Machine builders and repair shops need a taper lock bushing that fixes a belt pulley, sprocket or coupling hub to a straight 35 mm shaft. They have no press on site. Hubs are changed beside the machine with hand tools, and the shafts are often old or bright drawn, so their size varies. The bushing is a stock item for indoor industrial drives, in dust, and may lie boxed for a year. It is sold complete with the hardware for fitting and removal. It competes on price, so low cost matters.

It must fit existing 2525 taper hubs of iron:

- The cone is 85.7 mm at the large end, 8 degrees included and 63.5 mm long.
- Three half-holes lie parallel to the axis on an 82.6 mm circle, open at the large end.
- One half-hole is plain and blind, with a floor. The other two, 95 degrees to each side of it, are threaded 1/2 inch BSW.

The shaft carries a 10 x 8 mm parallel key to DIN 6885, as long as the hub.

| Need | Target or limit |
|---|---|
| Yearly volume | 5,000 |
| Shafts accepted | 34.875 to 35.05 mm, slid on by hand |
| Torque with key | 300 Nm steady, 600 Nm peak |
| Axial shift in the hub while tightening | 2 mm at most |
| Hand force for tightening | 280 N at most, on a 200 mm lever |
| Large face when tightened | no fastener stands proud |
| Holding | stays clamped if a fastener slackens |
| Removal | with the tightening tool only, no puller |
| Mass of the complete set | 2.2 kg at most |

**Design reasoning**

**What the hub and shaft leave open**

1. The hub fixes the outside: a cone of 85.7 mm, 63.5 mm long, 4 degrees a side, so 76.8 mm at the small end. What remains is how the bush closes, where the screws push, and what it is made of.

2. Each millimetre of travel into the hub closes the diameter by 2 x tan 4° = 0.14 mm. The bore must pass a 35.05 mm shaft, so its finished size is 35.050 to 35.075 mm. On the smallest shaft the play is 35.075 - 34.875 = 0.2 mm, which takes 0.2 / 0.14 = 1.4 mm of travel. Hub stretch may raise that to about 1.6 mm. A looser bore would take more of the 2 mm allowed.

3. I set the screw torque at 48 Nm, which is 240 N on the 200 mm lever. With a nut factor of 0.2 to 0.3, each 12.7 mm screw pushes with 48 / (0.2 x 0.0127) = 19 kN down to 12.6 kN. At a friction of 0.15 on the cone, two screws give a radial force of 38 / (0.07 + 0.15) = 173 kN at best and 115 kN at worst.

**Making a thick ring close**

4. The wall is 25 mm thick at the large end. Three loose segments would close easily, but the fitter would have to hold them in register with the hub's half-holes. One slit through a plain ring keeps it in one piece, but leaves 17.5 mm of metal behind the removal thread as the hinge. I choose one through slit and a relief slit opposite it.

5. The relief slit runs from the bore to 28 mm from the axis. The root of the removal thread lies at 41.3 - 6.35 = 34.95 mm, so the web is 7 mm thick. Without the relief slit that section would be (17.5 / 7)³, about 16 times, as stiff, and more of the screws' thrust would go into bending iron. Hole and slit are both parallel to the bore, so the web keeps its thickness from end to end.

6. The hinge belongs at the removal hole, which already thins the wall. If the through slit ran there instead, it would split the removal thread, and every closing would distort it.

7. Both slits are 1.6 mm wide. I estimate that the through slit narrows by up to 0.8 mm on the smallest shaft, which leaves 0.8 mm open. The shaft, not the slit, therefore ends the travel.

**Iron that bends a little**

8. The play sets how far the web bends, so stress follows stiffness. In grey iron GG25 (about 105 GPa) I estimate a peak of 310 MPa, worked elastically, on the loosest shaft. Steel is twice as stiff and would see about 620 MPa. A plain carbon steel would yield there and not spring fully open again. GG25 bears about 340 MPa in bending as a test bar, but less in a thick wall, so the web isn't shown to hold. Its stress must be worked out with the iron's true stress curve before release. GG25 also casts cheaply.

**Where the screws push**

9. Two pockets face the hub's threaded half-holes, 85 degrees each side of the through slit. They are plain, since a thread on both sides would lock bush and hub together. They are blind, since the screw needs a floor to push on.

10. The pockets are 13.3 mm across, which leaves 0.3 mm round the screw. As the halves swing, 0.4 mm each at the slit, about 60 mm from the hinge, moves a pocket sideways by 0.4 x 41 / 60 = 0.27 mm. The 0.03 mm left covers no error in hole position, so the pocket's width must still be set against the tolerances of bush and hub. A 13 mm pocket would leave only 0.15 mm and press on the screw's side.

11. The floor is the drill's own 118 degree point, so no second tool is needed. The rim of the floor is 24 mm deep and the point adds 4 mm. A rounded nose rests on the cone with its tip 26.5 mm down, so a 25.4 mm screw ends 1.1 mm below the face. A pocket 2 mm shallower would leave it proud.

12. The removal half-hole is drilled 10.5 mm and tapped 1/2 inch BSW right through, with a 13 mm countersunk mouth. One of the clamping screws is reused here: its nose meets the floor of the hub's plain half-hole and jacks the bush out. At its root the thread is 5/6 of the pitch thick, so at 19 kN half a thread over 19 mm shears at 19,000 / (5/6 x 0.5 x π x 12.7 x 19) = 60 MPa.

**Keyway away from the hinge**

13. The keyway is 10 mm wide, with its floor 20.8 mm from the axis. The key's top is at 20.5 mm, so it never wedges the bore. It lies 55 degrees from the removal hole. At the small end about 17 mm of wall remains behind its corners, 2.4 times the web, so most of the bending stays at the hinge.

14. If the key carried the whole 600 Nm peak, its force would be 600 / 0.0175 = 34 kN. Over 3 mm of height and 62.5 mm of length that is 183 MPa in compression, where GG25 bears about 840 MPa.

**Making 5,000 a year**

- **Blank:** sand cast as a cored ring with a rib at each hole. A drill set half in a finished cone would cut on one side and wander; the ribs give drill and tap metal all round. Round bar with 3 mm of wall outside the pockets would be over 100 mm across, and the extra would become chips. One casting also serves several bores.
- **Holes:** all three are drilled in a jig before the cone is turned, and the removal hole is also countersunk and tapped. Turning then opens them into half-holes.
- **Cone and bore:** finished in one chucking so that they run true to each other. Their edges get 0.5 mm chamfers.
- **Keyway and relief slit:** broached, so both run right through.
- **Through slit:** sawn last, because the closed ring is stiff for all other cuts. The bore is gauged before this cut.
- **Finish:** brushed and black phosphated, as a base for a rust-preventing oil that isn't specified yet. The bored size allows for the coat. Tumbling is ruled out, since knocks could crack the slit ring.
- **Bought:** two socket set screws, 1/2 inch BSW x 1 inch, oval point, class 45H, for a 1/4 inch hexagon key. They are boxed loose beside the bush.

**Fitting and removing**

1. Degrease shaft, bore and both cones. Oil that lowered the cone's friction to 0.07 would raise the radial force to 38 / 0.14 = 270 kN, which could burst the hub.
2. Set the bush in the hub with its threaded half-hole facing the plain one.
3. Oil the screws and fit them finger tight in the other two holes.
4. Lay the key in the shaft and slide hub and bush on together.
5. Tighten the screws in turn to 48 Nm, tap the large face through a sleeve, and tighten again.
6. Fill the empty hole with grease against dust. Retighten after a short run.
7. To remove, take out both screws, oil one and drive it into the removal hole.

**Check against the brief**

| Target | Verdict |
|---|---|
| 5,000 a year | About 20 a working day, which suits sand casting, drilling and turning; the relief slit, 1.6 mm wide and 10.5 mm deep, needs a special broach, still to be worked out |
| 2525 hub and 10 x 8 key | Met in nominal size: cone, hole positions and keyway follow the given sizes; the pockets' width must still be set against the tolerances |
| Shafts 34.875 to 35.05 mm | To be tested: at the upper limit the smallest bore is line to line with the shaft and must grow if it binds, and at the lower limit grip is an estimate and web strength isn't shown |
| 300 / 600 Nm with key | To be tested; the cone's weakest grip works out at 0.15 x 115 kN x 40.6 mm = 700 Nm |
| Shift 2 mm at most | 1.4 mm by geometry, about 1.6 mm with hub stretch; to be tested |
| Hand force 280 N at most | Met: 240 N |
| Nothing proud | Met: screws end 1.1 mm below the face |
| Stays clamped | Met when dry: the cone locks above a friction of 0.07, and I expect 0.15 |
| Removal without a puller | Thread and screw provided; release to be tested |
| Mass 2.2 kg at most | Met with a solid wall: 256 cm³ x 7.2 g = 1.84 kg, and 1.88 kg with the screws |
| Rust in a year's storage | To be tested once the oil is chosen |
| Low cost | Not costed: casting, machining and screws must be priced |

**What stays open, and trade-offs I accept**

- Open: the web's strength on the loosest shaft. If the stress proves too high, the relief slit must go deeper, since a thinner web bends at less stress. Shafts to h9 or closer would spare the web, but the brief allows looser ones.
- Without the key, I estimate that a well-fitting shaft slips at 235 to 380 Nm and a loose one earlier, so every shaft needs the key at the rated torque.
- The slit must never be wedged open, because that puts the square floor of the relief slit in tension.
- The noses bed slightly into the pocket floors at first, hence the second tightening.

design.py (build123d, millimetres) builds the pieces and their assembly, and ends with product, the parts list, where each made piece names the folder of its shop programs. Its other words: bodies: what moves as one, the first standing still; order: each copy with the way it comes from, and how far; beside: lies by the product; part_of: the larger machine; yearly: how many are made in a year; spec: the ratings, loads, sizes and flows of such a product.

FILE: design.py
from math import radians, tan
from build123d import *

# Cone: taper bush 2525, which is the 2517's cone of 8 degrees included, 2.5 inches long
BIG_D = 85.7
LENGTH = 63.5
TAPER = 4  # degrees a side
SMALL_D = BIG_D - 2 * LENGTH * tan(radians(TAPER))
EDGE = 0.5  # edge break of cone and bore

# Bore for a 35 mm shaft, +0.05 to -0.125; keyway for a DIN 6885 key 10 x 8
BORE = 35
BORE_OVER = (0.05, 0.075)  # E7 when coated, so that it slides on the largest shaft
KEY_W = 10
KEY_DEPTH = 3.3
KEY_FLOOR = BORE / 2 + KEY_DEPTH  # the keyway runs right through

# Slits: one parts the wall; the web behind the other is the hinge on which the bush closes
SLIT_W = 1.6
RELIEF_TO = 28  # from the axis; the relief slit runs right through

# Thread of the screws and of the removal half-hole: BS 84, 1/2 inch BSW
THREAD_D = 12.7
PITCH = 25.4 / 12
FLANK = 55 / 2
ROOT_D = 10
TAP_DRILL = 10.5
TIP_W = PITCH / 6  # of crest and root

# Half-holes: two plain blind pockets for clamping, one tapped right through for removal
HOLE_CIRCLE = 82.6
POCKET_D = 13.3  # clears the screw when the bush has closed on the smallest shaft
POCKET_DEPTH = 24  # to the rim of the floor, so that a seated screw ends just under the face
DRILL_POINT = 118  # the floor on which the screw's nose pushes
POINT_H = POCKET_D / 2 / tan(radians(DRILL_POINT / 2))
COUNTERSINK_D = 13  # mouth of the removal half-hole

# Places round the axis, in degrees from the keyway
REMOVAL_AT = 55
SLIT_AT = REMOVAL_AT + 180
POCKETS_AT = (SLIT_AT - 85, SLIT_AT + 85)

# Set screw: 1/2 inch BSW x 1 inch with a rounded nose, for a 1/4 inch hexagon key
SCREW_L = 25.4
NOSE_D = 9.8
NOSE_L = 3.5
NOSE_R = 3.4
THREAD_L = SCREW_L - NOSE_L
SOCKET_AF = 6.35
SOCKET_MOUTH_D = 7.8
SOCKET_DEPTH = 8
SCREW_THRUST = 19000  # newtons, oiled and tightened to 48 Nm

BUSH_POSE = Rot(Z=90 - SLIT_AT)
ON_FLOOR = Pos(-POCKET_D / 4, 0, -POCKET_DEPTH - POINT_H / 2)  # where a nose bears, from its pocket's mouth
STANDING = (Align.CENTER, Align.CENTER, Align.MIN)
OUTWARD = (Align.MIN, Align.CENTER)


def hole_place(angle):
    return Rot(Z=angle) * Pos(HOLE_CIRCLE / 2, 0, LENGTH)


def thread_turn(tip_r, foot_r):
    """One right-hand turn of the thread's form, which widens from its tip to its foot."""
    tip, foot = TIP_W / 2, TIP_W / 2 + abs(foot_r - tip_r) * tan(radians(FLANK))
    with BuildPart() as turn:
        with BuildLine() as path:
            Helix(PITCH, PITCH, tip_r)
        with BuildSketch(Plane.XZ):
            Polygon((tip_r, -tip), (foot_r, -foot), (foot_r, foot), (tip_r, tip), align=None)
        sweep(path=path.line, is_frenet=True)
    return turn.part


def make_bush():
    """Stands on its small end, keyway toward +x."""
    groove = thread_turn(THREAD_D / 2, TAP_DRILL / 2 - 0.1)
    with BuildPart() as bush:
        Cone(SMALL_D / 2, BIG_D / 2, LENGTH, align=STANDING)
        Hole(BORE / 2)
        chamfer(bush.edges().filter_by(GeomType.CIRCLE), EDGE)
        with BuildSketch():  # keyway
            Rectangle(KEY_FLOOR, KEY_W, align=OUTWARD)
        extrude(amount=LENGTH, mode=Mode.SUBTRACT)
        with BuildSketch(), Locations(Rot(Z=REMOVAL_AT) * Pos(RELIEF_TO - BIG_D, 0)):  # through slit and relief slit
            Rectangle(BIG_D, SLIT_W, align=OUTWARD)
        extrude(amount=LENGTH, mode=Mode.SUBTRACT)
        with Locations(*map(hole_place, POCKETS_AT)):  # clamping pockets
            Hole(POCKET_D / 2, POCKET_DEPTH)
            with Locations((0, 0, -POCKET_DEPTH - POINT_H)):
                Cone(0, POCKET_D / 2, POINT_H, align=STANDING, mode=Mode.SUBTRACT)
        with Locations(hole_place(REMOVAL_AT)):  # removal half-hole, tapped 1/2 BSW from end to end
            CounterSinkHole(TAP_DRILL / 2, COUNTERSINK_D / 2, counter_sink_angle=90)
        for turn in range(-round(LENGTH / PITCH) - 1, 1):
            add(hole_place(REMOVAL_AT) * Pos(Z=turn * PITCH) * groove, mode=Mode.SUBTRACT)
    return bush.part


def make_set_screw():
    """Stands on its socket end, nose up."""
    groove = thread_turn(ROOT_D / 2, THREAD_D / 2 + 0.1)
    with BuildPart() as screw:
        Cylinder(THREAD_D / 2, THREAD_L, align=STANDING)
        chamfer(screw.edges().filter_by(GeomType.CIRCLE), (THREAD_D - NOSE_D) / 2)
        Cylinder(NOSE_D / 2, SCREW_L, align=STANDING)
        fillet(screw.edges().sort_by(Axis.Z)[-1], NOSE_R)
        with BuildSketch():
            RegularPolygon(SOCKET_AF / 2, 6, major_radius=False)
        extrude(amount=SOCKET_DEPTH, mode=Mode.SUBTRACT)
        with Locations(Rot(X=180)):  # lead-in for the key
            CounterSinkHole(SOCKET_AF / 4, SOCKET_MOUTH_D / 2, SOCKET_DEPTH, counter_sink_angle=120)
        for turn in range(-1, round(THREAD_L / PITCH) + 1):
            add(Pos(Z=turn * PITCH) * groove, mode=Mode.SUBTRACT)
    return screw.part


if __name__ == "__main__":
    bush, screw = make_bush(), make_set_screw()
    assembly = Compound(children=[
        BUSH_POSE * bush,  # Bush-1
        Pos(-41.5, -26.5, 0) * screw,  # Set screw-1
        Location((-26.5, -48, THREAD_D / 2), (0, 0, -12)) * Rot(Y=-90) * screw,  # Set screw-2
    ])

product = {
    "name": "Taper lock bush 2525, bore 35",
    "yearly": 5000,
    "part_of": "belt or chain drive",
    "pieces": {
        # grey iron GG25, black phosphated
        "Bush": {"folder": "bush", "material": "cast iron", "finish": "blackened steel"},
        "Set screw": {"bought": "socket set screw 1/2 BSW x 1, oval point, 45H", "material": "alloy steel 42CrMo4",
                      "finish": "blackened steel", "grams": 17},
    },
    "bodies": {"bush": ["Bush-1"]},
    "beside": ["Set screw-1", "Set screw-2"],
    "order": [{"put": ["Bush-1"]}, {"put": ["Set screw-1", "Set screw-2"], "from": [-1, 0, 0], "travel": 40}],
    "spec": {"size": [None, None, LENGTH], "grams": 1900,
             "mates": [["Bush-1", "taper bush 2525"], ["Bush-1", "keyed hub 35"]],
             "loads": [{"on": "Bush-1", "newtons": SCREW_THRUST, "way": [0, 0, -1],
                        "at": list((BUSH_POSE * hole_place(angle) * ON_FLOOR).position)} for angle in POCKETS_AT]},
}
